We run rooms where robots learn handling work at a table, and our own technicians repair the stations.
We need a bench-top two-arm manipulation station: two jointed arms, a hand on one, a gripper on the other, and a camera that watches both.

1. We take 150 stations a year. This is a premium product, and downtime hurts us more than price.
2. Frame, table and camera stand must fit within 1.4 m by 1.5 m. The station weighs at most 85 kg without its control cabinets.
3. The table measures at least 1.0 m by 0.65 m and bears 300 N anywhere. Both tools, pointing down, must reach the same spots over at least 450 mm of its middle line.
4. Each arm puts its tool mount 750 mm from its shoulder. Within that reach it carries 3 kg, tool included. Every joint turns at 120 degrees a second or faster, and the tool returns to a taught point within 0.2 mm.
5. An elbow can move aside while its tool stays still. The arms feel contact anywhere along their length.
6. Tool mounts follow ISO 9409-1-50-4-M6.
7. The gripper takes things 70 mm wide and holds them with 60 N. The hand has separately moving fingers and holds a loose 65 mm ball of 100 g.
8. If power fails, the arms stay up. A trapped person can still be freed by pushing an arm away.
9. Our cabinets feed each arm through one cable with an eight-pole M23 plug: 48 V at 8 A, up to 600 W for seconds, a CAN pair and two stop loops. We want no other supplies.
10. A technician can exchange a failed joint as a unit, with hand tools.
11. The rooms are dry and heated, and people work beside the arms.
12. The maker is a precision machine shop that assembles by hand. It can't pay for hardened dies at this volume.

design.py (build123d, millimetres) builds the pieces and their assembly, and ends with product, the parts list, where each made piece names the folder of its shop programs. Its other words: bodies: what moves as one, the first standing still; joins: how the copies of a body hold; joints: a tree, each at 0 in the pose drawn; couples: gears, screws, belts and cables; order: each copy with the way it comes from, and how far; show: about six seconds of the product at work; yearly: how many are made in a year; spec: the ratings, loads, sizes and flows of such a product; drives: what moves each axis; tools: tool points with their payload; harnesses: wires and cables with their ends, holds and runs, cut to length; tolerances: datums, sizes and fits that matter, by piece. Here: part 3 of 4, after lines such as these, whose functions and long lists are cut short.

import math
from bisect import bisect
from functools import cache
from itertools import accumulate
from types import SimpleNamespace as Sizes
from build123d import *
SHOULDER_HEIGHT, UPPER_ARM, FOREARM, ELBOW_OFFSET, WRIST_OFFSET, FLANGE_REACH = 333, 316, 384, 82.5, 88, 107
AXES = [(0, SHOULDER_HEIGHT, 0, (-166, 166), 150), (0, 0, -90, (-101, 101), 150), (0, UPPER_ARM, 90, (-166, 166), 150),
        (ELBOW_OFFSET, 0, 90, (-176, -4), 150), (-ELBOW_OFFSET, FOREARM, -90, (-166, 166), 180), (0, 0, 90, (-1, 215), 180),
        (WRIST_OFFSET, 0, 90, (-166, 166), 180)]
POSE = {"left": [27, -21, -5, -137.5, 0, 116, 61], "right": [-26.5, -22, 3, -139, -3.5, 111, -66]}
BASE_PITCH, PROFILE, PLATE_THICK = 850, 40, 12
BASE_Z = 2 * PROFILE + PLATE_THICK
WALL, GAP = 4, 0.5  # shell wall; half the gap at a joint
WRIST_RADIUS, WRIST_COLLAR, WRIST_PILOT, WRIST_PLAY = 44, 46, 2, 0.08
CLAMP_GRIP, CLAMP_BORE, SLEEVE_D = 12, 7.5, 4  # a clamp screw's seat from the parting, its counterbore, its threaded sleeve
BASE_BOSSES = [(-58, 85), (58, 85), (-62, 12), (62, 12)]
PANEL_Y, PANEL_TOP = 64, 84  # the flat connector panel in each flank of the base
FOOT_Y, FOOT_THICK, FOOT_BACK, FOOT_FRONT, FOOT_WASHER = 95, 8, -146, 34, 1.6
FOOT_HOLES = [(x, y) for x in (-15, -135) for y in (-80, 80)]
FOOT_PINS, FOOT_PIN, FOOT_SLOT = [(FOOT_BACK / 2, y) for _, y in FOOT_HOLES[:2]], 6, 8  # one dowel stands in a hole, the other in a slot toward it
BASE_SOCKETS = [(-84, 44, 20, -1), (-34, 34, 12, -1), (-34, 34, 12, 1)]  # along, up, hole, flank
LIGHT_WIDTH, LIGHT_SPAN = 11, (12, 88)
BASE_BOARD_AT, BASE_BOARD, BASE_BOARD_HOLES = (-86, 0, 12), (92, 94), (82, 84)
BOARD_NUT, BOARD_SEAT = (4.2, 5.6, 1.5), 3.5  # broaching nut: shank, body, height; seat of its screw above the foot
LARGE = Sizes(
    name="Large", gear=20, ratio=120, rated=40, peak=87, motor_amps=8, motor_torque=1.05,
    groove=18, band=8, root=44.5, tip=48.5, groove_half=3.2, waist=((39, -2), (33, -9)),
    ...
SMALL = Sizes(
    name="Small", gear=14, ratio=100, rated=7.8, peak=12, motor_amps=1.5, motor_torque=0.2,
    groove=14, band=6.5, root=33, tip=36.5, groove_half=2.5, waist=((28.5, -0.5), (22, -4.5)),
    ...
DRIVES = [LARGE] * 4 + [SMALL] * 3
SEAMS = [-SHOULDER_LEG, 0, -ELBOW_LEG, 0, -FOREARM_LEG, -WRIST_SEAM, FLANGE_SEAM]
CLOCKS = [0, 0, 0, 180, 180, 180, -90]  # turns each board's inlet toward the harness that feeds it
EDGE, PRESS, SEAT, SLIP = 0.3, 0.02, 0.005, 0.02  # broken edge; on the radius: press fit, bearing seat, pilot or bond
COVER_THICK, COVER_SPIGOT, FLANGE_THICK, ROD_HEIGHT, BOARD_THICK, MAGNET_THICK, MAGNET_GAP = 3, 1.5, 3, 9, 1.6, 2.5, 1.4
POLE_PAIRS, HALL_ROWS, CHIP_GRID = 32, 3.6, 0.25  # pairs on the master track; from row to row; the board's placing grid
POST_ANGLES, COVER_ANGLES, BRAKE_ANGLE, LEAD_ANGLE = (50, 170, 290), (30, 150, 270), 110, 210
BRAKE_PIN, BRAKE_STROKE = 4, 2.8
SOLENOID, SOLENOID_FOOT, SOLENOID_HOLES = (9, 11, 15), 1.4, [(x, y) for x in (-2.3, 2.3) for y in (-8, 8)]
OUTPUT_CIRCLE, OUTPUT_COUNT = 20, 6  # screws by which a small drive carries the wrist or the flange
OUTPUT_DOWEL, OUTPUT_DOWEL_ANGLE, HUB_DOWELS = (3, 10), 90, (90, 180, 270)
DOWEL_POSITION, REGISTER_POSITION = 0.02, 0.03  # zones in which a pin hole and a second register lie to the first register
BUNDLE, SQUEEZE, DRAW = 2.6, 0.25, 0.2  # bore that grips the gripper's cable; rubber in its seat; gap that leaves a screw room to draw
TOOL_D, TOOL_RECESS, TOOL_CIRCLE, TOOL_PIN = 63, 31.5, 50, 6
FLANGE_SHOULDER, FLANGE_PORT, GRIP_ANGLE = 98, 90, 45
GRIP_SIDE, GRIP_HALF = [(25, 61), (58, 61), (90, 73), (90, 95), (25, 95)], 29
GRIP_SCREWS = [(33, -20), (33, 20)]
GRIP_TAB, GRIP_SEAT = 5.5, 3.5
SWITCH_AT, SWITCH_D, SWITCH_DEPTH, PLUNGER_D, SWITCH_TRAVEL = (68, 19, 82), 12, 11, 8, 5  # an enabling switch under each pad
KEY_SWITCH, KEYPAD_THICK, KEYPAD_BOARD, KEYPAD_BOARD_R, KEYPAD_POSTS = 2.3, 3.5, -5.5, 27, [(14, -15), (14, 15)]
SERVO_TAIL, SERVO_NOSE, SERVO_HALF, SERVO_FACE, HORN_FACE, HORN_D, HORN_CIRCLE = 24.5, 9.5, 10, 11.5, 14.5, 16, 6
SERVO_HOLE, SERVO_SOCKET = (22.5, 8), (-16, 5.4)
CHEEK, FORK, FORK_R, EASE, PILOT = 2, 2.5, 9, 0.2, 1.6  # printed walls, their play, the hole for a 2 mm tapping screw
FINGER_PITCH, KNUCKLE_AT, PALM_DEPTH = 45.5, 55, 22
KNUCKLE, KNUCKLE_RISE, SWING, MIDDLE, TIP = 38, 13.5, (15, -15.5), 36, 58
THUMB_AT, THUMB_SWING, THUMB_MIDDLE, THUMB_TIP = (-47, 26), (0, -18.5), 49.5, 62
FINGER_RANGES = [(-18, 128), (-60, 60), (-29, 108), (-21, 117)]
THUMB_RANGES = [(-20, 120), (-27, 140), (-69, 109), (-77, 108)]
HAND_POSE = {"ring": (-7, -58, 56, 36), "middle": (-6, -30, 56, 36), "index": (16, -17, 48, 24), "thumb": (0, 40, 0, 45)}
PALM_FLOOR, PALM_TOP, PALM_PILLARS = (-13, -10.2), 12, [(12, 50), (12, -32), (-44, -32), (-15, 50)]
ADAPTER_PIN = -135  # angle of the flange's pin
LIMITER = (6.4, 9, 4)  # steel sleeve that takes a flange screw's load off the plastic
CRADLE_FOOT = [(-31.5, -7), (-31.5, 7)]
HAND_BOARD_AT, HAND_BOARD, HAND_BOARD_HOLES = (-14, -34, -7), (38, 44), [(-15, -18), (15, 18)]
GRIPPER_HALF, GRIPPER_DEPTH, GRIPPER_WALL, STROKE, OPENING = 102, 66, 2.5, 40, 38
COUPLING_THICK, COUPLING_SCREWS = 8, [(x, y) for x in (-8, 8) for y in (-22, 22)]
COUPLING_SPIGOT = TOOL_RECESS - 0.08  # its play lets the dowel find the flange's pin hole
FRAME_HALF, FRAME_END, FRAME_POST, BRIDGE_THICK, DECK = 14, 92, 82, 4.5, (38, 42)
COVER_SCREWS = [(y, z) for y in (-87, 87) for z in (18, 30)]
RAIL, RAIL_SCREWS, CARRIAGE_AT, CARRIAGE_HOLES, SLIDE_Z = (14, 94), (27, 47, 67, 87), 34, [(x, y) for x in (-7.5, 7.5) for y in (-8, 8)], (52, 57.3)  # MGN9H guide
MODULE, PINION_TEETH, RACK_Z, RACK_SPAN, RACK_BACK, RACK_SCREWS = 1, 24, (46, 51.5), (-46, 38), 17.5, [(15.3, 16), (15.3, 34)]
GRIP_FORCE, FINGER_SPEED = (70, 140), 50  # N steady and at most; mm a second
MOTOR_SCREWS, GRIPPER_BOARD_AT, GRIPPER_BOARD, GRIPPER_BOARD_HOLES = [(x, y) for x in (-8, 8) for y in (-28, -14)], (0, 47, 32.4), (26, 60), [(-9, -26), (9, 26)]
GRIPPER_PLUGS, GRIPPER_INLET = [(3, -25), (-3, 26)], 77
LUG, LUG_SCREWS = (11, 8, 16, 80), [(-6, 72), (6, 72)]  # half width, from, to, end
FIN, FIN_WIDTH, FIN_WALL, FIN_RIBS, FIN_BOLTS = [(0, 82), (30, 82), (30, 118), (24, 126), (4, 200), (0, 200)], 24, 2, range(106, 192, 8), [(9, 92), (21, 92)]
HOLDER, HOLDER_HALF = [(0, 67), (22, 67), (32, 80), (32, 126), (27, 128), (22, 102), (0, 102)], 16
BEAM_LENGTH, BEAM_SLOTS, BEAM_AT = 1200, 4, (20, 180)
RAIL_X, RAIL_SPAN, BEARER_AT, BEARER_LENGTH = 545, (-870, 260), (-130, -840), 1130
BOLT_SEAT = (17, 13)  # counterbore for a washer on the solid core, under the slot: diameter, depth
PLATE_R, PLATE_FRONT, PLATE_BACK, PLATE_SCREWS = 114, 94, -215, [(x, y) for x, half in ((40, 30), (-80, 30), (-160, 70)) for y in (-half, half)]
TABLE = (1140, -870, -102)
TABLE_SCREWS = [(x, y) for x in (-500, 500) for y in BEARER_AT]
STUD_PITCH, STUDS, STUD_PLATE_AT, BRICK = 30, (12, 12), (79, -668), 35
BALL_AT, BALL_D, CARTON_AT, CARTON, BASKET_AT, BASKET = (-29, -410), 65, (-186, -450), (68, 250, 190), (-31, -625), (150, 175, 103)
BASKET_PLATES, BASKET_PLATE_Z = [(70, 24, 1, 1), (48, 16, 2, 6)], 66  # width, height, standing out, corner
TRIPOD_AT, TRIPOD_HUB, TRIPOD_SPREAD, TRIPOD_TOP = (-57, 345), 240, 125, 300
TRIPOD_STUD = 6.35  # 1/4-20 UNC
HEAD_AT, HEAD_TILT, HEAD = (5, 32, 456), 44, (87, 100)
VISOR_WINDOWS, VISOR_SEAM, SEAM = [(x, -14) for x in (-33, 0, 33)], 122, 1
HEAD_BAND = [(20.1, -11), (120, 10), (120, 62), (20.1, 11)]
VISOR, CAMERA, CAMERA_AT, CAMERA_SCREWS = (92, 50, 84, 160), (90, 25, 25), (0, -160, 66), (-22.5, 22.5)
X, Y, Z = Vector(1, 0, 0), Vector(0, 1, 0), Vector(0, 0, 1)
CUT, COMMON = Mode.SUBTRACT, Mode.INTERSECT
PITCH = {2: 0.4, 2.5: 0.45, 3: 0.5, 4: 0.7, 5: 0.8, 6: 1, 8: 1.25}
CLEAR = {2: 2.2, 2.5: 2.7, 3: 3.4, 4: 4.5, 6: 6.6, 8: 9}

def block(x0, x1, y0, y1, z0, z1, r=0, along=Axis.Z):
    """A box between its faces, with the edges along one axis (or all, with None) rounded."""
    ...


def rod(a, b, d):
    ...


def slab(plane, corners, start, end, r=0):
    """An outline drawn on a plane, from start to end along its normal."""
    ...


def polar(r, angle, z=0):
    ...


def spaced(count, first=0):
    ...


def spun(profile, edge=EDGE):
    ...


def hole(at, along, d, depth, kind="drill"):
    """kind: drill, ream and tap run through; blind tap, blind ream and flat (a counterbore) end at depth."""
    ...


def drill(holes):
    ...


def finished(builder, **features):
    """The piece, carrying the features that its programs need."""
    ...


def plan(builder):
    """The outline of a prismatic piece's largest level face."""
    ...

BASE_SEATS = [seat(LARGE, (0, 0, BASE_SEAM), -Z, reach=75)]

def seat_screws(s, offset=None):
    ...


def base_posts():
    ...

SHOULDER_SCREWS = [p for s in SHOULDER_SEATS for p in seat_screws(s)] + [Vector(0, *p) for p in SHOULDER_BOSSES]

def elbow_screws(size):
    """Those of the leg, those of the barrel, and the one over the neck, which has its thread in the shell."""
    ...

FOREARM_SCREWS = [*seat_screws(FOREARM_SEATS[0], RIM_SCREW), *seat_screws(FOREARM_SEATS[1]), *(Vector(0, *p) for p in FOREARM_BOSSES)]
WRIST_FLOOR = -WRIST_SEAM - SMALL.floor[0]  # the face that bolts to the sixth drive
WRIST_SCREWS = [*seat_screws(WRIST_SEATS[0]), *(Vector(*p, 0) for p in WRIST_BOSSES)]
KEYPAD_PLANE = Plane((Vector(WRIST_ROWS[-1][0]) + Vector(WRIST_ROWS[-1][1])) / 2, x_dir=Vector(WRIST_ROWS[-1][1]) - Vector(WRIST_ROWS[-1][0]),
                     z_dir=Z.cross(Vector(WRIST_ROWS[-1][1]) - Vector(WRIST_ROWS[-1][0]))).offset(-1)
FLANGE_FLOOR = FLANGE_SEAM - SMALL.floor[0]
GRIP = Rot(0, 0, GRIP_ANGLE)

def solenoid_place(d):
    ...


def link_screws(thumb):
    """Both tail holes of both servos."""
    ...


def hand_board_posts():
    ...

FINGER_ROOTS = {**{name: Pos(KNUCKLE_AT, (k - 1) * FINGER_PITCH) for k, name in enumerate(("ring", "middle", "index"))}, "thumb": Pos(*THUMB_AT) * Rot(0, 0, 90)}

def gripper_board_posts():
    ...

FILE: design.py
# ================================================================ station
def slotted_section(slots):
    """A profile of the 40 series with slots of 8."""
    slot = [(-4, 21), (-4, 15.5), (-10, 15.5), (-10, 13), (-4.5, 7.5), (4.5, 7.5), (10, 13), (10, 15.5), (4, 15.5), (4, 21)]
    cells = [(k - (slots - 1) / 2) * PROFILE for k in range(slots)]
    with BuildSketch() as section:
        RectangleRounded(slots * PROFILE, PROFILE, 3)
        with Locations([Pos(x, 0) * Rot(0, 0, a) for x in cells for a in (0, 180)] + [Pos(cells[0], 0) * Rot(0, 0, 90), Pos(cells[-1], 0) * Rot(0, 0, -90)]):
            Polygon(*slot, align=None, mode=CUT)
        with Locations([(x, 0) for x in cells]):
            Circle(3.4, mode=CUT)
        for x in cells[1:]:
            with Locations((x - PROFILE / 2, 0)):
                Polygon((7, 17), (-7, 17), (-7, 12), (-13, 6), (-13, -6), (-7, -12), (-7, -17), (7, -17), (7, -12), (13, -6), (13, 6), (7, 12), align=None, mode=CUT)
    return section.sketch.face()


def profile_bar(slots, length, holes=()):
    with BuildPart() as bar:
        extrude(Plane.YZ * slotted_section(slots), amount=length / 2, both=True)
        drill(holes)
    return finished(bar, section=slotted_section(slots), holes=list(holes))


def through_bolts(across_bar):
    return [hole((x, y, PROFILE / 2), -Z, d, depth, kind) for x in (-RAIL_X, RAIL_X) for y in across_bar for d, depth, kind in ((CLEAR[8], PROFILE + 0.1, "drill"), (*BOLT_SEAT, "flat"))]


def make_beam():
    return profile_bar(BEAM_SLOTS, BEAM_LENGTH, through_bolts((-1.5 * PROFILE, 1.5 * PROFILE)))


def make_floor_rail():
    return profile_bar(1, RAIL_SPAN[1] - RAIL_SPAN[0])


def make_table_bearer():
    return profile_bar(1, BEARER_LENGTH, through_bolts((0,)))


def make_slot_nut():
    with BuildPart() as nut:
        add(slab(Plane.YZ, [(-3.9, 18.5), (-3.9, 15.5), (-9, 15.5), (-9, 13), (-5, 9), (5, 9), (9, 13), (9, 15.5), (3.9, 15.5), (3.9, 18.5)], -11, 11))
        add([block(-4.5, 4.5, -5, 5, 15.5, 20), rod((0, 0, 0), (0, 0, 20), 8)], mode=CUT)
    return finished(nut)


def make_base_plate():
    holes = [hole((*p, 0), -Z, 8, PLATE_THICK + 0.1, "tap") for p in FOOT_HOLES]
    holes += [hole((*p, 0), -Z, FOOT_PIN, PLATE_THICK + 0.1, "ream") for p in FOOT_PINS]
    holes += [hole((*p, 0), -Z, d, depth, kind) for p in PLATE_SCREWS for d, depth, kind in ((CLEAR[8], PLATE_THICK + 0.1, "drill"), (14, 8, "flat"))]
    with BuildPart() as plate:
        with BuildSketch() as outline:
            with BuildLine():
                middle = PLATE_FRONT - PLATE_R
                ThreePointArc((middle, -PLATE_R), (PLATE_FRONT, 0), (middle, PLATE_R))
                Polyline((middle, PLATE_R), (PLATE_BACK, PLATE_R), (PLATE_BACK, -PLATE_R), (middle, -PLATE_R))
            make_face()
            fillet(outline.vertices().group_by(Axis.X)[0], 50)
        extrude(amount=PLATE_THICK, dir=-Z)
        drill(holes)
    return finished(plate, holes=holes, outline=plan(plate))


def make_table_top():
    width, front, back = TABLE
    holes = [hole((*p, 0), -Z, d, depth, kind) for p in TABLE_SCREWS for d, depth, kind in ((CLEAR[8], PLATE_THICK + 0.1, "drill"), (14, 8, "flat"))]
    with BuildPart() as top:
        add(block(-width / 2, width / 2, front, back, -PLATE_THICK, 0, 6))
        drill(holes)
    return finished(top, holes=holes, outline=plan(top))


def make_tripod():
    with BuildPart() as tripod:
        add(spun([(0, 70), (14, 70), (14, 130), (9, 135), (9, TRIPOD_HUB - 22), (34, TRIPOD_HUB - 18), (36, TRIPOD_HUB + 8), (16, TRIPOD_HUB + 20),
                  (16, TRIPOD_TOP - 10), (30, TRIPOD_TOP - 8), (30, TRIPOD_TOP), (TRIPOD_STUD / 2, TRIPOD_TOP), (TRIPOD_STUD / 2, TRIPOD_TOP + 8), (0, TRIPOD_TOP + 8)], 0))
        for a in spaced(3, 90):
            hip, foot = polar(27, a, TRIPOD_HUB - 4), polar(TRIPOD_SPREAD, a, 12)
            add(Plane(hip, z_dir=foot - hip).location * spun([(0, 0), (12, 0), (12, 40), (15.5, 44), (15.5, 170), (11, 174), (11, (foot - hip).length), (0, (foot - hip).length)], 0))
            add(Pos(foot) * spun([(0, -12), (13, -12), (15, 8), (0, 8)], 0))
            add(rod((0, 0, 82), hip + (foot - hip) * 0.78, 6))
        add([rod((0, 0, TRIPOD_HUB + 2), (62, 0, TRIPOD_HUB + 20), 9), rod((58, 0, TRIPOD_HUB + 16), (84, 0, TRIPOD_HUB + 42), 15), rod((0, 0, TRIPOD_TOP - 20), (-46, 0, TRIPOD_TOP - 18), 13)])
    return finished(tripod)


HEAD_PLACE = Pos(HEAD_AT) * Rot(HEAD_TILT, 0, 0)  # on the tripod; the face looks along its -y


def skull(grow):
    with BuildPart() as form:
        with BuildSketch():
            Ellipse(HEAD[0] + grow, HEAD[1] + grow)
            split(bisect_by=Plane.YZ)
        revolve(axis=Axis.Y)
    return Rot(0, 90, 0) * form.part.solid()


def make_dummy_head():
    with BuildPart() as head:
        add(spun([(0, TRIPOD_TOP + 10), (TRIPOD_STUD / 2, TRIPOD_TOP + 10), (TRIPOD_STUD / 2, TRIPOD_TOP), (30, TRIPOD_TOP), (44, TRIPOD_TOP + 14), (44, HEAD_AT[2]), (0, HEAD_AT[2])], 0))
        add(HEAD_PLACE * block(-60, 60, -200, 0.5 - VISOR[2], -0.5 - VISOR[1], 90), mode=CUT)
        add(HEAD_PLACE * skull(0))
    return finished(head)


def make_headset():
    half, height, back, front = VISOR
    with BuildPart() as visor:
        add(block(-half, half, -front, -back, -height, height, 42, Axis.Y))
        fillet(visor.faces().sort_by(Axis.Y)[0].edges(), 18)
        add(block(-99, 99, -VISOR_SEAM, SEAM - VISOR_SEAM, -99, 99) - block(SEAM - half, half - SEAM, -front, -back, SEAM - height, height - SEAM, 42 - SEAM, Axis.Y), mode=CUT)
        add([block(way * (HEAD[0] + 0.5), way * (half + 5), -back - 25, 20, -11, 11, 3, Axis.Y) for way in (1, -1)])
        add(skull(0.1), mode=CUT)
        add([Pos(x, -front, z) * block(-7.1, 7.1, -1, 1.5, -16.1, 16.1, 7, Axis.Y) for x, z in VISOR_WINDOWS], mode=CUT)
    return finished(visor)


def make_headset_window():
    with BuildPart() as window:
        add(block(-7, 7, -0.3, 1.5, -16, 16, 6.9, Axis.Y))
    return finished(window)


def make_head_strap():
    with BuildPart() as strap:
        add(skull(2.5))
        add(skull(0.1), mode=CUT)
        add([block(way * 17, way * 120, -66, 120, 11, 120) for way in (1, -1)], mode=CUT)
        add([block(-120, 120, -120, -VISOR[2] + 0.1, -120, 120), block(-120, 120, -120, 20.1, -120, 12), block(-120, 120, 0, 120, -120, -11)], mode=CUT)
    return finished(strap)


def make_head_band():
    with BuildPart() as band:
        add(skull(9))
        add(skull(2.6), mode=CUT)
        add(slab(Plane.YZ, HEAD_BAND, -120, 120), mode=COMMON)
    return finished(band)


def make_depth_camera():
    w, d, h = CAMERA
    with BuildPart() as camera:
        add(block(-w / 2, w / 2, -d / 2, d / 2, -h / 2, h / 2, 11, Axis.Y))
        add([block(x - 3, x + 3, 2, 6, h / 2 - 1.5, h) for x in range(-30, 31, 10)], mode=CUT)
        drill([hole((x, d / 2, 0), -Y, 3, 5) for x in CAMERA_SCREWS])
    return finished(camera)


def make_camera_glass():
    w, d, h = CAMERA
    with BuildPart() as glass:
        add(block(1 - w / 2, w / 2 - 1, -d / 2 - 0.8, -d / 2, 1 - h / 2, h / 2 - 1, 10, Axis.Y))
    return finished(glass)


def make_camera_bracket():
    back, top = CAMERA_AT[1] + CAMERA[1] / 2, VISOR[1]
    with BuildPart() as bracket:
        add(slab(Plane.YZ, [(back, top), (back + 42, top), (back + 42, top + 3), (back + 8, top + 3), (back + 4, top + 7), (back + 4, CAMERA_AT[2] + 7), (back, CAMERA_AT[2] + 7)], -30, 30))
        drill([hole((x, back, CAMERA_AT[2]), Y, CLEAR[3], 5) for x in CAMERA_SCREWS])
    return finished(bracket)


def make_tennis_ball():
    with BuildPart() as ball:
        Sphere(BALL_D / 2)
        r = BALL_D / math.sqrt(8)
        with BuildLine() as seam:
            for a, way in zip(spaced(4), (1, -1, 1, -1)):
                ThreePointArc(polar(BALL_D / 2, a - 45), polar(r, a, way * r), polar(BALL_D / 2, a + 45))
        with BuildSketch(Plane(seam.line @ 0, z_dir=seam.line % 0)):
            Circle(SEAM)
        sweep(path=seam.line, mode=CUT)
    return finished(ball)


def make_carton():
    w, d, h = CARTON
    with BuildPart() as carton:
        Box(w, d, h, align=(Align.CENTER, Align.CENTER, Align.MIN))
        add([block(-w, w, way * (d / 2 - 3), way * d, z, z + SEAM) for way in (1, -1) for z in (2, h - 2 - SEAM)], mode=CUT)
    return finished(carton)


def make_wire_basket():
    w, d, h = BASKET
    with BuildPart() as basket:
        for z, wire in ((h - 2, 4), (h - 27, 2), (h - 52, 2), (h - 77, 2)):
            add(block(-w / 2 - 1, w / 2 + 1, -d / 2 - 1, d / 2 + 1, z - wire / 2, z + wire / 2, 14) - block(wire - w / 2 - 1, w / 2 + 1 - wire, wire - d / 2 - 1, d / 2 + 1 - wire, 0, h + 9, 14 - wire))
        for turn, half, count in ((0, w / 2, 7), (90, d / 2, 6)):
            bow = block(-half, half, -1, 1, 0, 2 * h, 22, Axis.Y) - [block(2 - half, half - 2, -2, 2, 2, 2 * h, 20, Axis.Y), block(-w, w, -2, 2, h - 2, 3 * h)]
            add([Rot(0, 0, turn) * Pos(0, 23 * (k - (count - 1) / 2)) * bow for k in range(count)])
        for wide, high, proud, corner in BASKET_PLATES:
            add(Pos(0, -d / 2, BASKET_PLATE_Z) * block(-wide / 2, wide / 2, 0.5, -1 - proud, -high / 2, high / 2, corner, Axis.Y))
    return finished(basket)


def stud_grid(counts):
    return GridLocations(STUD_PITCH, STUD_PITCH, *counts)


def make_stud_plate():
    with BuildPart() as plate:
        Box(STUDS[0] * STUD_PITCH, STUDS[1] * STUD_PITCH, 18, align=(Align.CENTER, Align.CENTER, Align.MIN))
        with BuildSketch(Plane.XY.offset(18)), stud_grid(STUDS):
            Circle(12.5)
        extrude(amount=18)
    return finished(plate)


def toy_block():
    half = STUD_PITCH - 0.3
    with BuildPart() as brick:
        add(block(-half, half, -half, half, 0, BRICK, 3))
        with BuildSketch(Plane.XY.offset(BRICK)), stud_grid((2, 2)):
            Circle(12.5)
        extrude(amount=22)
        fillet(brick.edges().group_by(Axis.Z)[-1], 5)
        with BuildSketch(), stud_grid((2, 2)):
            Circle(12.6)
        extrude(amount=24, mode=CUT)
    return finished(brick)


# ================================================================ the pieces
PIECES, TOLERANCES = {}, {}


def made(material, finish, *names, **more):
    PIECES.update({name: {"folder": name.lower().replace(" ", "_"), "material": material, "finish": finish, **more} for name in names})


def bought(name, what, material=None, finish=None, grams=None, **more):
    PIECES[name] = {"bought": what, **({"material": material, "finish": finish, "grams": grams} if material else {}), **more}


def thread(d, a, b, male=False, pitch=None):
    return {"male": male, "d": d, "pitch": pitch or PITCH[d], "from": list(a), "to": list(b)}


def pinned(face, registers, pins):
    """The face that seats and the first register are the datums; each is given as radius and height. pins: a point in each pin hole."""
    spot = lambda p: [round(v, 3) for v in p]
    seating, first, *others = (spot(polar(r, 10, z)) for r, z in (face, *registers))
    features = [{"at": spot(p), "size": "H7", "position": DOWEL_POSITION} for p in pins] + [{"at": p, "position": REGISTER_POSITION} for p in others]
    return {"general": "ISO 2768-mK", "datums": [seating, first], "features": features}


WHITE, GREY, BLACK, ALLOY = "#e4e3de", "#4b4d50", "#17181a", "aluminium 6061-T6"
made("aluminium A356", f"{WHITE} paint", "Base front", "Base rear", "Shoulder front", "Shoulder rear", "Elbow shell", "Elbow cover", "Barrel cover",
     "Forearm root shell", "Forearm root cover", "Forearm lower", "Forearm upper", "Wrist housing", "Wrist side")
made("TPU", f"{GREY} plastic", "Elbow bumper", "Forearm inlay", "Wrist bumper")
made("PA12", f"{GREY} plastic", "Keypad bezel", "Grip pad")
made("silicone", "#6c6f74 plastic", "Key mat")
made("PA12", "#efeeea plastic", "Wrist lid", "Side grip", "Gripper cover", "Finger holder", "Camera bracket")
made("PA12", f"{BLACK} plastic", "Servo cradle", "Knuckle bracket", "Swing fork", "Thumb fork", "Middle link", "Thumb link", "Fingertip", "Thumb tip", "Palm", "Hand adapter")
made("resin", "#e3dcff plastic", "Light window")
made("TPU", "#0c9a43 plastic", "Fin finger")
made(ALLOY, "aluminium", "Insert block", "Flange body", "Gripper coupling", "Gripper bridge", "Gripper deck", "Finger slide")

TOLERANCES["Flange body"] = pinned((TOOL_D / 2 - 2, FLANGE_REACH), [(TOOL_RECESS / 2, FLANGE_REACH - 3), (SMALL.cone[0][0] + SLIP, FLANGE_FLOOR - 1.5)],
                                   [polar(TOOL_CIRCLE / 2, 90, FLANGE_REACH - 3), polar(OUTPUT_CIRCLE, -OUTPUT_DOWEL_ANGLE, FLANGE_FLOOR + 2)])
TOLERANCES["Gripper coupling"] = pinned((TOOL_D / 2 - 2, 0), [(COUPLING_SPIGOT / 2, -1.5)], [polar(TOOL_CIRCLE / 2, -45, 3)])
made(ALLOY, "#1d1f30 anodised", "Base plate")
made("aluminium 6063-T6", "#174655 anodised", "Beam", "Floor rail", "Table bearer")
made("brass C360", "brass", "Spacer rod", "Rack")
made("steel C45", "blackened steel", "Pinion")
made("plywood", "#75777c paint", "Table top")
made("FR4", "green plastic", "Base board", "Keypad board", "Hand board", "Gripper board")
for d in (LARGE, SMALL):
    n, g = d.name, d.grams
    neck = lambda male, top: [thread(2 * d.thread_r, (0, 0, d.neck_end), (0, 0, top), male, 1)]
    made(ALLOY, "aluminium", f"{n} gear housing", threads=neck(True, d.race_bottom - 1.7))
    made("free-cutting steel 11SMnPb30", "blackened steel", f"{n} threaded ring", threads=neck(False, d.race_bottom))
    made(ALLOY, "aluminium", *(f"{n} {piece}" for piece in ("output housing", "motor housing", "motor cover", "sensor tube")))
    made("free-cutting steel 11SMnPb30", "blackened steel", *(f"{n} {piece}" for piece in ("counter ring", "star sleeve")))
    made("alloy steel 42CrMo4", "steel", *(f"{n} {piece}" for piece in ("output shaft", "abutment ring", "motor shaft", "sealing sleeve")))
    under, foot = d.floor
    hub_pins, carries = lambda z: [polar(d.hub_circle, a, z) for a in HUB_DOWELS], d is SMALL
    TOLERANCES[f"{n} output shaft"] = pinned((d.hub_r - 0.5, foot), [(d.twist_r, foot - 1)], hub_pins(foot + 2))
    TOLERANCES[f"{n} output housing"] = pinned((d.hub_r + 1, foot), [(d.twist_r + SLIP, foot - 1.5)] + [(d.cone[0][0], under + 2)] * carries,
                                               hub_pins(foot - 1.5) + [polar(OUTPUT_CIRCLE, OUTPUT_DOWEL_ANGLE, under + 2)] * carries)
    made("spring steel", "blackened steel", f"{n} brake star")
    made("FR4", "green plastic", f"{n} joint board")
    made("PA12", f"{BLACK} plastic", f"{n} board cap")
    for piece, grams in (("circular spline", g.spline), ("flexspline", g.cup), ("wave generator", g.wave)):
        bought(f"{n} {piece}", f"strain wave gear set, size {d.gear}, {d.ratio}:1, short cup to order: boss bored {2 * d.twist_r:g}, {d.count} screws and 3 dowels on {2 * d.hub_circle:g}", "steel", "steel", grams)
    for piece, grams in (("inner", g.race_in), ("outer", g.race_out)):
        bought(f"{n} main bearing {piece}", f"crossed roller bearing {2 * d.race_in:g} x {2 * d.race_out:g} x {d.race_width}", "steel", "steel", grams)
        bought(f"{n} shaft bearing {piece}", f"BEARING {d.ball}")
    motor = f"frameless brushless motor {2 * d.stator_r:g} mm, 48 V {d.motor_amps} A, {d.motor_torque} N m at peak"
    bought(f"{n} stator", motor, "steel", "copper", g.stator)
    bought(f"{n} rotor", motor, "steel", "steel", g.rotor)
    bought(f"{n} lip seal", f"shaft seal G {2 * d.sleeve[1]:g} x {2 * d.seal_r:g} x 4", "rubber NBR", "black rubber", 3)
    tracks = f"{POLE_PAIRS} pole pairs, poles of {d.pole:g} on a master track of {2 * d.master_r:.2f}, nonius track of {2 * d.nonius_r:.2f}"
    bought(f"{n} motor encoder ring", f"magnetic nonius ring {2 * d.magnet_r:g} x {2 * d.code_bore:g}, {tracks}", "steel", "blackened steel", d.magnet_r / 3)
    bought(f"{n} output encoder ring", f"magnetic nonius ring {2 * d.magnet_r:g} x {2 * d.tube[1]}, {tracks}", "steel", "blackened steel", d.magnet_r / 2)
    bought(f"{n} torque gauge", f"foil shear gauge bridge 350 ohm, for a shaft of {2 * d.twist_r:g}", "PET", "#c8862a plastic", 0.5)
    bought(f"{n} gauge tail", f"four-core gauge lead-through, {n.lower()}", "PET", "#c8862a plastic", 0.2)
    bought(f"{n} grommet", f"split cable grommet {2 * d.tube[0]} x {d.bundle}", "silicone", "black rubber", 1)
    shaft, bore, force = d.spring
    fitted = d.star_z - d.iron[1]
    bought(f"{n} slip spring", f"wave spring with shim ends {shaft} x {bore}, {2 * fitted:g} free, {force} N at {fitted:g}", "spring steel", "steel", round(force / 30))
bought("Brake solenoid", "locking solenoid 48 V 2 W with spring-loaded pin", "steel", "zinc steel", 11)
bought("Brake pin", "locking solenoid 48 V 2 W with spring-loaded pin", "hardened shaft steel", "bronze", 2.2)
bought("Threaded sleeve", "sleeve nut M3, 4 x 16, hexagon socket", "steel", "blackened steel", 1.4, threads=[thread(3, (0, 0, -16), (0, 0, -5))])
for name, what, size, grams in (("Supply", "circular socket M23, 8 poles, 48 V 20 A and data", 20, 38), ("Safety", "circular socket M12, 4 poles", 12, 12)):
    bought(f"{name} socket", what, "brass", "chrome", grams, threads=[thread(size, (0, 0, 0), (0, 0, -WALL - 5), True, 1)])
    bought(f"{name} socket nut", f"panel nut M{size} x 1", "brass", "chrome", grams / 8, threads=[thread(size, (0, 0, 0), (0, 0, 3), False, 1)])
bought("Supply plug", "circular plug M23", "brass", "chrome", 95, threads=[thread(23, (0, 0, 7), (0, 0, 16), False, 1)])
PIECES["Supply socket"]["threads"].append(thread(23, (0, 0, 16), (0, 0, 5), True, 1))
bought("Tool socket", "circular socket M8, 4 poles, 48 V 3 A, with leads", "brass", "chrome", 6, threads=[thread(8, (0, 0, 0), (0, 0, -8), True), thread(8, (0, 0, 8), (0, 0, 2), False, 1)])
bought("Tool plug", "circular plug M8, 4 poles", "PA6", "black plastic", 6, threads=[thread(8, (0, 0, 8), (0, 0, 2.6), True, 1)])
bought("Light strip", "LED strip 12 V 0.5 W", "FR4", "white plastic", 1)
bought("Enabling switch", "three-position enabling switch 24 V, two contacts, spring return", "PA6", "black plastic", 3)
bought("Enabling plunger", "three-position enabling switch 24 V, two contacts, spring return", "PA6", "black plastic", 1)
bought("Board nut", "broaching nut M3 for circuit boards", "steel", "zinc steel", 0.3, threads=[thread(3, (0, 0, -BOARD_NUT[2]), (0, 0, BOARD_NUT[2]))])
bought("Guiding button", "sealed push button 24 V", "PA6", f"{GREY} plastic", 2)
bought("Cover grommet", f"split cable grommet 6 x {BUNDLE}", "silicone", "black rubber", 0.2)
bought("Cable mount", "self-adhesive ladder cable clamp 16 x 16", "PA6", "black plastic", 1)
bought("Servo case", "bus servo XC330-M288, 5 V 1.8 A, 288:1", "PA6", "#2b2c2f plastic", 20)
bought("Servo horn", "bus servo XC330-M288, 5 V 1.8 A, 288:1", "PA6", "#2b2c2f plastic", 3)
bought("Insert", "INSERT M3x4")
bought("Limiter", "knurled compression limiter 6.4 x 9 x 4", "steel", "zinc steel", 1)
bought("Washer", "ISO7089 M8")
bought("Nut", "ISO4032 M3")
bought("Dowel", "ISO2338 6x12")
bought("Board spacer", "nylon spacer 2.2 x 4.4 x 4", "PA6", "white plastic", 0.1)
bought("Gripper motor", "worm gear motor 48 V 15 W, 40 rpm, with encoder and key", "steel", "zinc steel", 150, threads=[thread(2.5, (*p, DECK[0]), (*p, DECK[0] - 6)) for p in MOTOR_SCREWS])
bought("Gripper spindle", "worm gear motor 48 V 15 W, 40 rpm, with encoder and key", "steel", "steel", 6)
bought("Ball rail", "miniature linear guide MGN9H, 80 long", "steel", "steel", 30)
bought("Carriage", "miniature linear guide MGN9H, 80 long", "steel", "steel", 26, threads=[thread(3, (*p, SLIDE_Z[0]), (*p, SLIDE_Z[0] - 3)) for p in CARRIAGE_HOLES])
bought("Slot nut", "slot nut 8, M8", "steel", "zinc steel", 14, threads=[thread(8, (0, 0, 15.5), (0, 0, 9))])
bought("Tripod", "table tripod with pan head", "aluminium", f"{BLACK} paint", 650, threads=[thread(TRIPOD_STUD, (0, 0, TRIPOD_TOP + 8), (0, 0, TRIPOD_TOP), True, 1.27)])
bought("Dummy head", "canvas dummy head with threaded foot", "cork", "#c9b283 paint", 450, threads=[thread(TRIPOD_STUD, (0, 0, TRIPOD_TOP), (0, 0, TRIPOD_TOP + 10), False, 1.27)])
bought("Headset", "mixed reality headset", "ABS", "#ebe8e6 plastic", 480)
bought("Headset window", "mixed reality headset", "PC", f"{BLACK} plastic", 1)
bought("Head strap", "mixed reality headset", "fabric", "#55565a plastic", 32)
bought("Head band", "mixed reality headset", "ABS", "#ebe8e6 plastic", 55)
bought("Depth camera", "depth camera 90 x 25 x 25, USB 5 V", "aluminium", "aluminium", 69, threads=[thread(3, (x, CAMERA[1] / 2, 0), (x, CAMERA[1] / 2 - 5, 0)) for x in CAMERA_SCREWS])
bought("Camera glass", "depth camera 90 x 25 x 25, USB 5 V", "glass", f"{BLACK} plastic", 3)
bought("Tennis ball", "tennis ball", "felt", "#d9ee24 plastic", 58, prop=True)
bought("Carton", "carton", "card", "#c19a62 paint", 120, prop=True)
bought("Wire basket", "wire basket", "steel", f"{BLACK} paint", 220, prop=True)
bought("Stud plate", "toy block plate, 12 x 12 studs", "PP", "#efebdd plastic", 450, prop=True)
BRICKS = {"Yellow block": "#f2b705", "Tan block": "#b98a55", "Orange block": "#f7930f"}
for name, colour in BRICKS.items():
    bought(name, f"toy block, 2 x 2 studs, {name.split()[0].lower()}", "PP", f"{colour} plastic", 18, prop=True)

# ================================================================ where each copy goes, and when
# Screws in metal and the threaded rings are set with thread locker
PLACES, BODIES = {}, {"frame": []}
JOINS, JOINTS, COUPLES, DRIVEN, TOOLS, ORDER, HARNESSES = [], [], [], [], [], [], []
FLIP = Rot(180, 0, 0)


def point(frame, p=(0, 0, 0)):
    return [round(v, 4) for v in (frame * Pos(p)).position]


def way(frame, v):
    return [round(c, 7) for c in (frame * Pos(v)).position - frame.position]


class Bench:
    """Places copies in one frame and on one body, and notes the steps that put them there."""

    def __init__(self, frame, body, steps=ORDER):
        self.frame, self.body, self.steps = frame, body, steps

    def on(self, body=None, at=Location(), steps=None):
        return Bench(self.frame * at, body or self.body, self.steps if steps is None else steps)

    def copy(self, piece, at=Location(), **joins):
        PLACES.setdefault(piece, []).append(self.frame * at)
        name = f"{piece}-{len(PLACES[piece])}"
        BODIES.setdefault(self.body, []).append(name)
        JOINS.extend([name, other, kind] for kind, other in joins.items())
        return name

    def step(self, names, side, travel):
        self.steps.append({"put": names, "from": way(self.frame, side), "travel": travel} if self.steps else {"put": names})
        return names

    def along(self, names, *moves):
        self.steps.append({"put": names, "path": [way(self.frame, move) for move in moves]})

    def put(self, piece, side=Z, travel=60, at=Location(), **joins):
        return self.step([self.copy(piece, at, **joins)], side, travel)[0]

    def several(self, piece, points, side, travel=30, **joins):
        """Copies whose z points to the side that they come from."""
        return self.step([self.copy(piece, Plane(Vector(p), z_dir=side).location, **joins) for p in points], side, travel)

    def screws(self, d, length, points, side, beyond=4):
        bought(f"Screw M{d}x{length}", f"ISO4762 M{d}x{length}")
        return self.several(f"Screw M{d}x{length}", points, side, length + beyond)

    def tapping(self, length, points, side):
        bought(f"Tapping screw 2x{length}", f"TAPPING 2x{length}")
        return self.several(f"Tapping screw 2x{length}", points, side, length + 2)

    def dowels(self, d, length, points, side, proud, into):
        """Pressed in until they stand proud of their face by so much."""
        bought(f"Dowel {d}x{length}", f"hardened dowel pin ISO 8734, {d} m6 x {length}", "hardened shaft steel", "steel", round(d * d * length / 162, 2))
        return self.several(f"Dowel {d}x{length}", [p + side * (proud - length) for p in points], side, length + 2, press=into)

    def group(self, name, steps, side, travel):
        self.steps.append({"group": name, "steps": steps})
        return self.step(["@" + name], side, travel)[0]

    def clamp(self, points, side, aside=None):
        """aside: the way out where the bent elbow stands before the sleeves."""
        self.several("Threaded sleeve", [p - side * CLAMP_GRIP for p in points], -side, 40)
        if aside:
            self.along(self.steps.pop()["put"], side * -60, aside)
        return self.screws(3, 16, [p + side * CLAMP_GRIP for p in points], side, 24)

    def joint(self, name, parent, axis=Z, at=(0, 0, 0), span=None, kind="hinge", **more):
        JOINTS.append({"name": name, "type": kind, "on": parent, "moves": self.body, "at": point(self.frame, at), "axis": way(self.frame, axis), **({"range": span} if span else {}), **more})


def link_frames(side):
    frames = [Pos((-1 if side == "left" else 1) * BASE_PITCH / 2, 0, BASE_Z) * Rot(0, 0, -90)]
    for (offset_, length, twist, *_), angle in zip(AXES, POSE[side]):
        frames.append(frames[-1] * Rot(twist, 0, 0) * Pos(offset_, 0, 0) * Rot(0, 0, angle) * Pos(0, 0, length))
    return frames


LINKS = {side: link_frames(side) for side in POSE}


def link_name(side, k):
    return f"{side} link {k}" if k else "frame"


def fit_drive(side, k):
    """Builds the drive of axis k aside."""
    d, angle, name, steps = DRIVES[k - 1], POSE[side][k - 1], f"{side} J{k}", []
    n, (low, high), speed = d.name, *AXES[k - 1][3:]
    out = Bench(LINKS[side][k] * Pos(0, 0, SEAMS[k - 1]) * FLIP, link_name(side, k), steps)
    fixed = out.on(link_name(side, k - 1), Rot(0, 0, angle + CLOCKS[k - 1]))
    spin = fixed.on(f"{name} rotor")
    ring = lambda r, z, angles=d.angles: [polar(r, a, z) for a in angles]

    # gear module
    housing = fixed.put(f"{n} gear housing")
    fixed.put(f"{n} circular spline")
    fixed.screws(3, d.spline_screw, ring(d.spline_circle, d.spline[1], spaced(d.spline_count)), Z, 20)
    fixed.put(f"{n} lip seal", -Z, 20, press=housing)
    out.put(f"{n} counter ring", -Z, 40)
    races = [fixed.copy(f"{n} main bearing inner", press=housing), out.copy(f"{n} main bearing outer")]
    fixed.step(races, -Z, 30)
    fixed.put(f"{n} threaded ring", -Z, 20)

    # output module
    aside = out.on(steps=[])
    shaft = aside.put(f"{n} output shaft")
    for face, side_, thick in ((d.boss[0], Z, d.boss[1] - d.boss[0]), (d.floor[1], -Z, d.floor[1] - d.floor[0])):
        aside.dowels(*d.dowel, ring(d.hub_circle, face, HUB_DOWELS), side_, thick - DRAW, shaft)
    gauge = aside.put(f"{n} torque gauge", X, 30, glue=shaft)
    tail = aside.put(f"{n} gauge tail", -Z, 20, Pos(polar(d.hub_circle, d.gauge_angle)), glue=shaft)
    aside.put(f"{n} sealing sleeve", press=shaft)
    out.group(f"{name} output shaft", aside.steps, -Z, 30)
    cup = out.put(f"{n} flexspline")
    out.put(f"{n} abutment ring")
    out.screws(d.hub_screw, d.cup_screw, ring(d.hub_circle, d.boss[1] + d.abutment), Z)
    tube = out.put(f"{n} sensor tube", -Z, 150, press=shaft)  # a hollow anvil in the open cup backs the abutment ring
    cone = out.put(f"{n} output housing", -Z, press=races[1])
    out.screws(d.screw, d.ring_screw, ring(d.ring_circle, -d.top), -Z)
    out.screws(d.hub_screw, d.floor_screw, ring(d.hub_circle, d.floor[0]), -Z)
    if k > 5:
        out.dowels(*OUTPUT_DOWEL, ring(OUTPUT_CIRCLE, d.floor[0], [OUTPUT_DOWEL_ANGLE]), -Z, 4, cone)

    # motor module
    motor, turning = fixed.on(steps=[]), spin.on(steps=[])
    case = motor.put(f"{n} motor housing")
    coils = motor.put(f"{n} stator", glue=case)
    spindle = turning.put(f"{n} motor shaft")
    magnets = turning.put(f"{n} rotor", glue=spindle)
    spring, slipping = turning.put(f"{n} slip spring"), turning.on(f"{name} star")
    star = slipping.put(f"{n} brake star", at=Pos(0, 0, d.star_z) * Rot(0, 0, BRAKE_ANGLE + 60))
    turning.put(f"{n} star sleeve", press=spindle)
    cover = motor.copy(f"{n} motor cover")
    bearing = lambda z, seat_: [spin.copy(f"{n} shaft bearing inner", Pos(0, 0, z), press=spindle), fixed.copy(f"{n} shaft bearing outer", Pos(0, 0, z), press=seat_)]
    motor.step(bearing(d.ball_z, case), Z, 60)
    motor.group(f"{name} rotor", turning.steps, Z, 70)
    motor.step(bearing(d.cover_under, cover), Z, 30)
    motor.step([cover], Z, 30)
    motor.screws(2, 8, ring(d.cover_circle, d.cover_top, COVER_ANGLES), Z)
    cam = spin.on(steps=motor.steps).put(f"{n} wave generator", -Z, 20, press=spindle)
    fixed.group(f"{name} motor", motor.steps, Z, round(d.tube_top) + 5)
    fixed.screws(d.screw, d.flange_screw, ring(d.ring_circle, d.top + FLANGE_THICK, spaced(6)), Z)
    brake = fixed.on(at=solenoid_place(d))
    lock = brake.on(f"{name} brake")
    solenoid, pin = brake.step([brake.copy("Brake solenoid"), lock.copy("Brake pin")], Z, 20)
    brake.screws(2, 4, [(*p, SOLENOID_FOOT) for p in SOLENOID_HOLES], Z)

    # electronics module
    fixed.several("Spacer rod", ring(d.post_circle, d.cover_top, POST_ANGLES), Z, press=cover)
    spin.put(f"{n} motor encoder ring", glue=spindle)
    board = fixed.put(f"{n} joint board", at=Pos(0, 0, d.board_z))
    out.put(f"{n} output encoder ring", glue=tube)
    cap = fixed.put(f"{n} board cap")
    last = fixed.screws(2.5, 8, ring(d.post_circle, d.board_top + 2.4, POST_ANGLES), Z)[0]
    bush = out.put(f"{n} grommet", -Z, 20, press=tube)
    for bench, z in [(fixed, d.groove)] + [(out, -d.groove)] * (k < 6):
        for turn in (0, 180):
            bench.on(at=Rot(0, 0, turn)).put("Insert block", Y, 20, Pos(0, d.root, z) * Rot(0, 90, 0))

    out.joint(name, fixed.body, -Z, (0, 0, -d.groove), [low - angle, high - angle])
    spin.joint(spin.body, fixed.body, -Z, (0, 0, d.ball_z + d.ball_width / 2))
    slipping.joint(slipping.body, spin.body, -Z, (0, 0, d.star_z + d.star_thick / 2), holds_by=[spring, star])
    lock.joint(lock.body, fixed.body, -Z, (0, 0, SOLENOID[2] / 2), [0, BRAKE_STROKE], "slide", holds_by=[solenoid, pin])  # without power it drops into the star
    COUPLES.append({"follows": spin.body, "drive": name, "ratio": -d.ratio, "between": [cam, cup], "unit": True})
    DRIVEN.append({"joint": name, "by": [coils, magnets], "rated": d.rated, "peak": d.peak, "speed": speed, "brake": True})
    return Sizes(d=d, name=name, steps=steps, fixed=fixed, out=out, housing=housing, cone=cone, board=board, stator=coils, solenoid=solenoid,
                 gauge=gauge, tail=tail, grommet=bush, cap=cap, last=last)


def lay_in(bench, drive, side, lengthwise=None):
    """lengthwise: the way by which it comes along the link first, where the shell overhangs its plugs."""
    drive.group = bench.group(f"{drive.name} drive", drive.steps, side, 110)
    if lengthwise:
        bench.along(bench.steps.pop()["put"], side * 28, lengthwise)


def fit_arm(side, plate):
    link = [Bench(frame, link_name(side, k)) for k, frame in enumerate(LINKS[side])]
    drive = [None, *(fit_drive(side, k) for k in range(1, 8))]
    arm = Sizes(side=side, link=link, drive=drive, shells={}, sockets=[], strips=[], switches=[])

    base = link[0].on(steps=[])
    arm.shells[0] = base.put("Base rear")
    board = base.on(steps=[])
    arm.board = board.put("Base board", at=Pos(BASE_BOARD_AT))
    board.several("Board nut", [p + Z * BOARD_THICK for p in base_posts()], Z, 10, press=arm.board)
    base.group(f"{side} base board", board.steps, X, 150)
    base.screws(3, 12, [(p.X, p.Y, BOARD_SEAT) for p in base_posts()], -Z)
    for x, z, size, flank in BASE_SOCKETS:
        kind = "Supply" if size > 12 else "Safety"
        arm.sockets += base.several(f"{kind} socket", [(x, flank * PANEL_Y, z)], Y * flank)
        arm.wired = base.several(f"{kind} socket nut", [(x, flank * (PANEL_Y - WALL), z)], Y * -flank, 12)[0]
    link[0].step([link[0].copy("Dowel", Pos(*p, -6), press=plate) for p in FOOT_PINS], Z, 20)
    link[0].group(f"{side} base", base.steps, Z, 40)
    base = link[0]
    base.several("Washer", [(*p, FOOT_THICK) for p in FOOT_HOLES], Z)
    base.screws(8, 20, [(*p, FOOT_THICK + FOOT_WASHER) for p in FOOT_HOLES], Z)
    lay_in(base, drive[1], X)
    front = base.on(steps=[])
    shell = front.put("Base front")
    for turn in (0, 180):
        light = front.on(at=Pos(LIGHT_WIDTH / 2, 0) * Rot(0, 0, turn), steps=[])
        window = light.put("Light window", glue=shell)
        arm.strips.append(light.put("Light strip", -Y, 20, Pos(1.5 if turn else -1.5, PANEL_Y + 1, sum(LIGHT_SPAN) / 2), glue=window))
        front.group(f"{side} light {turn}", light.steps, Y * (-1 if turn else 1), 30)
    arm.front = base.group(f"{side} base front", front.steps, X, 70)
    base.clamp(seat_screws(BASE_SEATS[0]), X)
    base.screws(3, 20, [(CLAMP_GRIP, *p) for p in BASE_BOSSES], X)
    arm.plug = base.several("Supply plug", [(BASE_SOCKETS[0][0], -PANEL_Y, BASE_SOCKETS[0][1])], -Y)[0]

    # The upper arm is the shoulder's pair of shells over again, and the forearm root has the elbow's shape.
    link[2] = link[2].on(at=Plane((0, 0, 0), x_dir=X, z_dir=Y).location)
    link[4] = link[4].on(at=Plane((-ELBOW_OFFSET, 0, 0), x_dir=X, z_dir=-Y).location)
    for k in (1, 2):
        arm.shells[k] = link[k].put("Shoulder rear", -X)
        lay_in(link[k], drive[k + 1], X)
        link[k].put("Shoulder front", X)
        link[k].clamp(SHOULDER_SCREWS, X)
    link[4].on(steps=drive[4].steps).put("Barrel cover", X)
    for k, shell, size in ((3, "Elbow", "Large"), (4, "Forearm root", "Small")):
        leg, barrel, neck = elbow_screws(size)
        arm.shells[k] = link[k].put(f"{shell} shell", -X, 130)
        lay_in(link[k], drive[k + 1], X, Z * -80 if k == 4 else None)
        link[k].along([link[k].copy(f"{shell} cover")], X * 55, Y * 150)
        if k == 3:
            link[k].put("Barrel cover", X)
        link[k].clamp(leg, -X, Y * 160)
        link[k].clamp(barrel, -X)
        link[k].screws(3, 25, [neck + X * CLAMP_GRIP], X)
    upper = arm.shells[5] = link[5].put("Forearm upper", -X)
    lay_in(link[5], drive[6], X)
    link[5].along([link[5].copy("Forearm lower")], X * 50, Y * 220)
    link[5].clamp(FOREARM_SCREWS, -X, Y * 200)

    wrist = arm.shells[6] = link[6].put("Wrist housing")
    link[6].screws(3, 10, [polar(OUTPUT_CIRCLE, a, WRIST_FLOOR + 5) for a in spaced(OUTPUT_COUNT)], Z)
    lay_in(link[6], drive[7], -Z)
    keypad = link[6].on(at=KEYPAD_PLANE.location, steps=[])
    keypad.put("Keypad bezel", glue=wrist)
    keypad.put("Key mat", -Z, 20)
    arm.keypad = keypad.put("Keypad board", -Z, 20, Pos(0, 0, KEYPAD_BOARD))
    keypad.tapping(6, [(*p, KEYPAD_BOARD) for p in KEYPAD_POSTS], -Z)
    arm.keys = keypad.on(steps=ORDER).group(f"{side} keypad", keypad.steps, Z, 30)
    link[6].put("Wrist side", -Z, 45)
    link[6].clamp(WRIST_SCREWS, Z)

    arm.flange = link[7].put("Flange body")
    link[7].screws(3, 20, [polar(OUTPUT_CIRCLE, a, FLANGE_FLOOR + 14) for a in spaced(OUTPUT_COUNT)], Z)
    arm.grip = link[7].on(at=GRIP)
    arm.tool_socket = arm.grip.several("Tool socket", [(-WRIST_RADIUS, 0, FLANGE_PORT)], -X)[0]
    grip = arm.grip.on(steps=[])
    arm.handle = grip.put("Side grip")
    arm.button = grip.put("Guiding button", -Z, 20, glue=arm.handle)
    for k, end in enumerate((1, -1), 1):
        x, y, z = SWITCH_AT
        pad, at = grip.on(f"{side} pad {k}"), Plane((x, end * y, z), z_dir=Y * end).location
        switch, plunger = grip.step([grip.copy("Enabling switch", at, glue=arm.handle), pad.copy("Enabling plunger", at)], Y * end, 30)
        pad.put("Grip pad", Y * end, 10, Pos(0, end * GRIP_HALF), glue=plunger)
        pad.joint(pad.body, grip.body, Y * -end, at.position, [0, SWITCH_TRAVEL], "slide", holds_by=[switch, plunger])
        arm.switches.append(switch)
    arm.gripped = arm.grip.group(f"{side} grip", grip.steps, X, 40)
    arm.grip.screws(3, 10, [(*p, FLANGE_SHOULDER + GRIP_SEAT) for p in GRIP_SCREWS], Z)

    arm.bumpers = [link[k].put("Elbow bumper", Y, snap=arm.shells[k]) for k in (3, 4)]
    link[5].put("Forearm inlay", Y, 70, press=upper)  # it pulls off its pegs by hand, to open the screws under it
    cap = link[6].put("Wrist bumper", Z, 30, glue=wrist)
    arm.lid = link[6].put("Wrist lid", Z, 10, snap=cap)
    return arm


def fit_finger(palm, name):
    """Builds one finger aside, from its knuckle to its tip, and its root last."""
    thumb, angles, steps = name == "thumb", HAND_POSE[name], []
    (dx, dz), length, sideways = THUMB_SWING if thumb else SWING, THUMB_MIDDLE if thumb else MIDDLE, Rot(-90, 0, 0)
    root = palm.on(at=FINGER_ROOTS[name], steps=steps)
    knuckle = root.on(f"{name} knuckle", Rot(0, angles[0], 0))
    swing = knuckle.on(f"{name} swing", Pos(KNUCKLE, 0, KNUCKLE_RISE - HORN_FACE) * Rot(0, 0, angles[1]))
    middle = swing.on(f"{name} middle", Pos(dx, 0, dz) * Rot(0, angles[2] + 90 * thumb, 0))
    tip = middle.on(f"{name} tip", Pos(length, 0, 0) * Rot(0, angles[3], 0))
    cases = [root.on(at=sideways), knuckle.on(at=Pos(KNUCKLE, 0, KNUCKLE_RISE) * FLIP), middle.on(at=sideways * Rot(0, 180, 0)),
             middle.on(at=Pos(length, 0, 0) * Rot(0, 0 if thumb else 90, 0) * sideways)]
    horns = [knuckle.on(at=sideways), swing.on(at=Pos(0, 0, HORN_FACE) * FLIP * Rot(0, 0, 45)), swing.on(at=Pos(dx, 0, dz) * sideways), tip.on(at=sideways)]
    servos = [[case.copy("Servo case"), horn.copy("Servo horn")] for case, horn in zip(cases, horns)]

    def both_sides(bench, points, face, screw):
        for end in (1, -1):
            bench.tapping(screw, [(x, end * face, z) for x, z in points], Y * end)

    on_horn = lambda bench, x=0, z=0: both_sides(bench, [(x - HORN_CIRCLE, z), (x + HORN_CIRCLE, z)], HORN_FACE + FORK, 5)
    knuckle.put("Knuckle bracket")
    knuckle.step(servos[1], X, 30)
    for end in (1, -1):
        knuckle.tapping(6, [(KNUCKLE - SERVO_HOLE[0], end * SERVO_HOLE[1], KNUCKLE_RISE + end * (SERVO_FACE + CHEEK))], Z * end)
    swing.put("Thumb fork" if thumb else "Swing fork", -Z, 20)
    swing.tapping(5, [polar(HORN_CIRCLE, a, -FORK) for a in spaced(4, 45)], -Z)
    middle.step(servos[2], X, 40)
    on_horn(swing, dx, dz)
    middle.put("Thumb link" if thumb else "Middle link", X, 30)
    middle.step(servos[3], X, 40)
    both_sides(middle, link_screws(thumb), SERVO_FACE + CHEEK, 6)
    pad = tip.put("Thumb tip" if thumb else "Fingertip", X, 30)
    on_horn(tip)
    root.step(servos[0], -X, 30)
    on_horn(knuckle)
    root.put("Servo cradle", -X, 20)
    for end in (1, -1):
        root.tapping(6, [(-SERVO_HOLE[0], end * (SERVO_FACE + CHEEK), end * SERVO_HOLE[1])], Y * end)
    group = palm.group(f"{name} finger", steps, Y if thumb else Z, 140)
    root.on(steps=palm.steps).tapping(8, [(*p, PALM_FLOOR[0]) for p in CRADLE_FOOT], -Z)

    chain = [root, knuckle, swing, middle, tip]
    for k, ((low, high), angle) in enumerate(zip(THUMB_RANGES if thumb else FINGER_RANGES, angles)):
        chain[k + 1].joint(chain[k + 1].body, chain[k].body, Z if k == 1 else Y, (0, 0, HORN_FACE * (k == 1)), [low - angle, high - angle])
        DRIVEN.append({"joint": chain[k + 1].body, "by": servos[k], "rated": 0.3, "peak": 0.9, "speed": 480, "brake": False})
    return Sizes(cases=cases, servos=[s[0] for s in servos], chain=chain, group=group, pad=pad)


def fit_hand(arm):
    wrist = arm.grip.on(at=Pos(0, 0, FLANGE_REACH + PALM_DEPTH) * Rot(0, 0, -90) * FLIP)
    wrist.put("Dowel", -Z, 20, Pos(polar(TOOL_CIRCLE / 2, ADAPTER_PIN, PALM_DEPTH - 6)), press=arm.flange)
    adapter = wrist.put("Hand adapter", -Z, 20)
    wrist.several("Insert", [(*p, PALM_TOP) for p in PALM_PILLARS], -Z, 10, press=adapter)
    seats = [polar(TOOL_CIRCLE / 2, a, PALM_DEPTH - LIMITER[2]) for a in spaced(4)]
    wrist.several("Limiter", seats, -Z, 15, press=adapter)
    wrist.screws(6, 12, seats, -Z)
    palm = wrist.on(steps=[])
    hand = Sizes(bench=palm, palm=palm.put("Palm"), board=palm.put("Hand board", at=Pos(HAND_BOARD_AT)))
    palm.tapping(6, [p + Z * BOARD_THICK for p in hand_board_posts()], Z)
    hand.fingers = {name: fit_finger(palm, name) for name in HAND_POSE}
    wrist.group("hand", palm.steps, -Z, 40)
    hand.last = wrist.screws(3, 10, [(*p, PALM_TOP - 5) for p in PALM_PILLARS], -Z)[0]
    TOOLS.append({"on": hand.palm, "at": point(palm.frame, (20, 0, PALM_FLOOR[0])), "payload_kg": 2.3})  # 3 kg with the hand
    return hand


def fit_gripper(arm):
    wrist = arm.grip.on(at=Pos(0, 0, FLANGE_REACH) * Rot(0, 0, 90))
    body = wrist.on(steps=[])
    pitch_r = MODULE * PINION_TEETH / 2
    gear = body.on("gripper pinion", Rot(0, 0, math.degrees(OPENING / pitch_r)))
    body.put("Gripper deck")
    motor, spindle = body.step([body.copy("Gripper motor"), gear.copy("Gripper spindle")], -Z, 30)
    body.screws(2.5, 6, [(*p, DECK[1] - 2) for p in MOTOR_SCREWS], Z)
    body.several("Board spacer", gripper_board_posts(), -Z, 10)
    board = body.put("Gripper board", -Z, 30, Pos(GRIPPER_BOARD_AT) * Pos(0, 0, BOARD_THICK) * FLIP)
    wired = body.screws(2, 8, [(p.X, p.Y, GRIPPER_BOARD_AT[2]) for p in gripper_board_posts()], -Z)[0]
    pinion = gear.put("Pinion", Z, 20, glue=spindle)  # the key drives it, retaining compound keeps it on
    gear.joint("gripper", body.body, Z, (0, 0, DECK[0] - 8), [math.degrees((end - OPENING) / pitch_r) for end in (0, STROKE)])
    rated, peak = (2 * force * pitch_r / 1000 for force in GRIP_FORCE)
    DRIVEN.append({"joint": "gripper", "by": [motor, spindle], "rated": rated, "peak": peak, "speed": round(math.degrees(FINGER_SPEED / pitch_r)), "brake": False})
    body.put("Gripper bridge", -Z, 40)
    jaws = []
    for k, turn in enumerate((0, 180), 1):
        half = body.on(at=Rot(0, 0, turn))
        jaw = half.on(f"jaw {k}", Pos(0, OPENING))
        half.put("Ball rail", Z, 20)
        half.screws(3, 6, [(0, y, DECK[1] + 3) for y in RAIL_SCREWS[:-1]], Z)
        half.screws(3, 12, [(0, RAIL_SCREWS[-1], DECK[1] + 3)], Z)
        jaw.put("Carriage", Y, 50, Pos(0, CARRIAGE_AT))
        rack = jaw.put("Rack", Z, 20)
        jaw.joint(jaw.body, body.body, Y, (0, CARRIAGE_AT, DECK[1] + 3), [-OPENING, STROKE - OPENING], "slide")
        COUPLES.append({"follows": jaw.body, "drive": "gripper", "ratio": math.radians(pitch_r), "between": [rack, pinion]})
        jaws.append(jaw)
    for jaw in jaws:
        jaw.put("Finger slide", Z, 20)
        jaw.screws(3, 8, [(x, CARRIAGE_AT + y, SLIDE_Z[1]) for x, y in CARRIAGE_HOLES], Z)
        jaw.screws(2, 10, [(*p, SLIDE_Z[1]) for p in RACK_SCREWS], Z)
    coupling = body.put("Gripper coupling", -Z, 20)
    body.screws(3, 8, [(*p, 3.5) for p in COUPLING_SCREWS], -Z)
    body.put("Dowel", -Z, 20, Pos(polar(TOOL_CIRCLE / 2, -45, -5)), press=coupling)
    for turn in (0, 180):
        half = body.on(at=Rot(0, 0, turn))
        half.put("Gripper cover", X, 40)
        half.screws(3, 10, [(FRAME_HALF + 3, y, z) for y, z in COVER_SCREWS[::2]], X)
        if not turn:
            inlet = half.step([half.copy("Cover grommet", Pos(0, y)) for y in (GRIPPER_INLET, -GRIPPER_INLET)], -X, 30)[0]
    for jaw in jaws:
        jaw.put("Finger holder", Z, 20)
        jaw.screws(3, 10, [(x, LUG[2] + 4, z) for x, z in LUG_SCREWS], Y)
        jaw.put("Fin finger", Z, 50)
        jaw.screws(3, 35, [(HOLDER_HALF, *p) for p in FIN_BOLTS], X)
        jaw.several("Nut", [(-HOLDER_HALF, *p) for p in FIN_BOLTS], -X, 10)
    wrist.group("gripper", body.steps, Z, 30)
    wrist.screws(6, 16, [(x, 0, COUPLING_THICK) for x in (-TOOL_CIRCLE / 2, TOOL_CIRCLE / 2)], Z)
    plug = arm.grip.several("Tool plug", [(-WRIST_RADIUS, 0, FLANGE_PORT)], -X, 20)[0]
    a, b = (Vector(x, 0, z) for x, z in GRIP_SIDE[1:3])
    for y in (-18, 18):
        arm.grip.on(at=Plane((a + b) / 2 + Y * y, x_dir=b - a, z_dir=Y.cross(b - a)).location).put("Cable mount", Z, 10, glue=arm.handle)
    TOOLS.append({"on": coupling, "at": point(body.frame, (0, 0, FIN[-1][1] - 25)), "payload_kg": 2.2})  # 3 kg with the gripper
    return Sizes(bench=body, board=board, motor=motor, plug=plug, inlet=inlet, wired=wired)

def fit_frame():
    floor = Bench(Location(), "frame")
    for x in (-RAIL_X, RAIL_X):
        floor.put("Floor rail", at=Pos(x, sum(RAIL_SPAN) / 2, PROFILE / 2) * Rot(0, 0, 90))

    def bolt_down(piece, y, offsets):
        spots = [(x, y + dy) for x in (-RAIL_X, RAIL_X) for dy in offsets]
        for p in spots:
            floor.put("Slot nut", Y, RAIL_SPAN[1] - p[1] + 20, Pos(*p, PROFILE / 2) * Rot(0, 0, 90))
        floor.put(piece, at=Pos(0, y, 1.5 * PROFILE))
        return spots

    spots = [p for y in sorted(BEARER_AT) for p in bolt_down("Table bearer", y, (0,))]
    spots += [p for y in BEAM_AT for p in bolt_down("Beam", y, (-1.5 * PROFILE, 1.5 * PROFILE))]
    nuts = TABLE_SCREWS + [point(LINKS[side][0], p)[:2] for side in POSE for p in PLATE_SCREWS]
    for x, y in sorted(nuts, key=lambda p: abs(p[0])):
        floor.put("Slot nut", X * math.copysign(1, x), BEAM_LENGTH / 2 - abs(x) + 20, Pos(x, y, 1.5 * PROFILE))
    floor.several("Washer", [(*p, 2 * PROFILE - BOLT_SEAT[1]) for p in spots], Z)
    floor.screws(8, 40, [(*p, 2 * PROFILE - BOLT_SEAT[1] + FOOT_WASHER) for p in spots], Z)
    plates = {}
    for side in POSE:
        base = Bench(LINKS[side][0], "frame")
        plates[side] = base.put("Base plate")
        base.screws(8, 16, [(*p, -8) for p in PLATE_SCREWS], Z)
    return plates
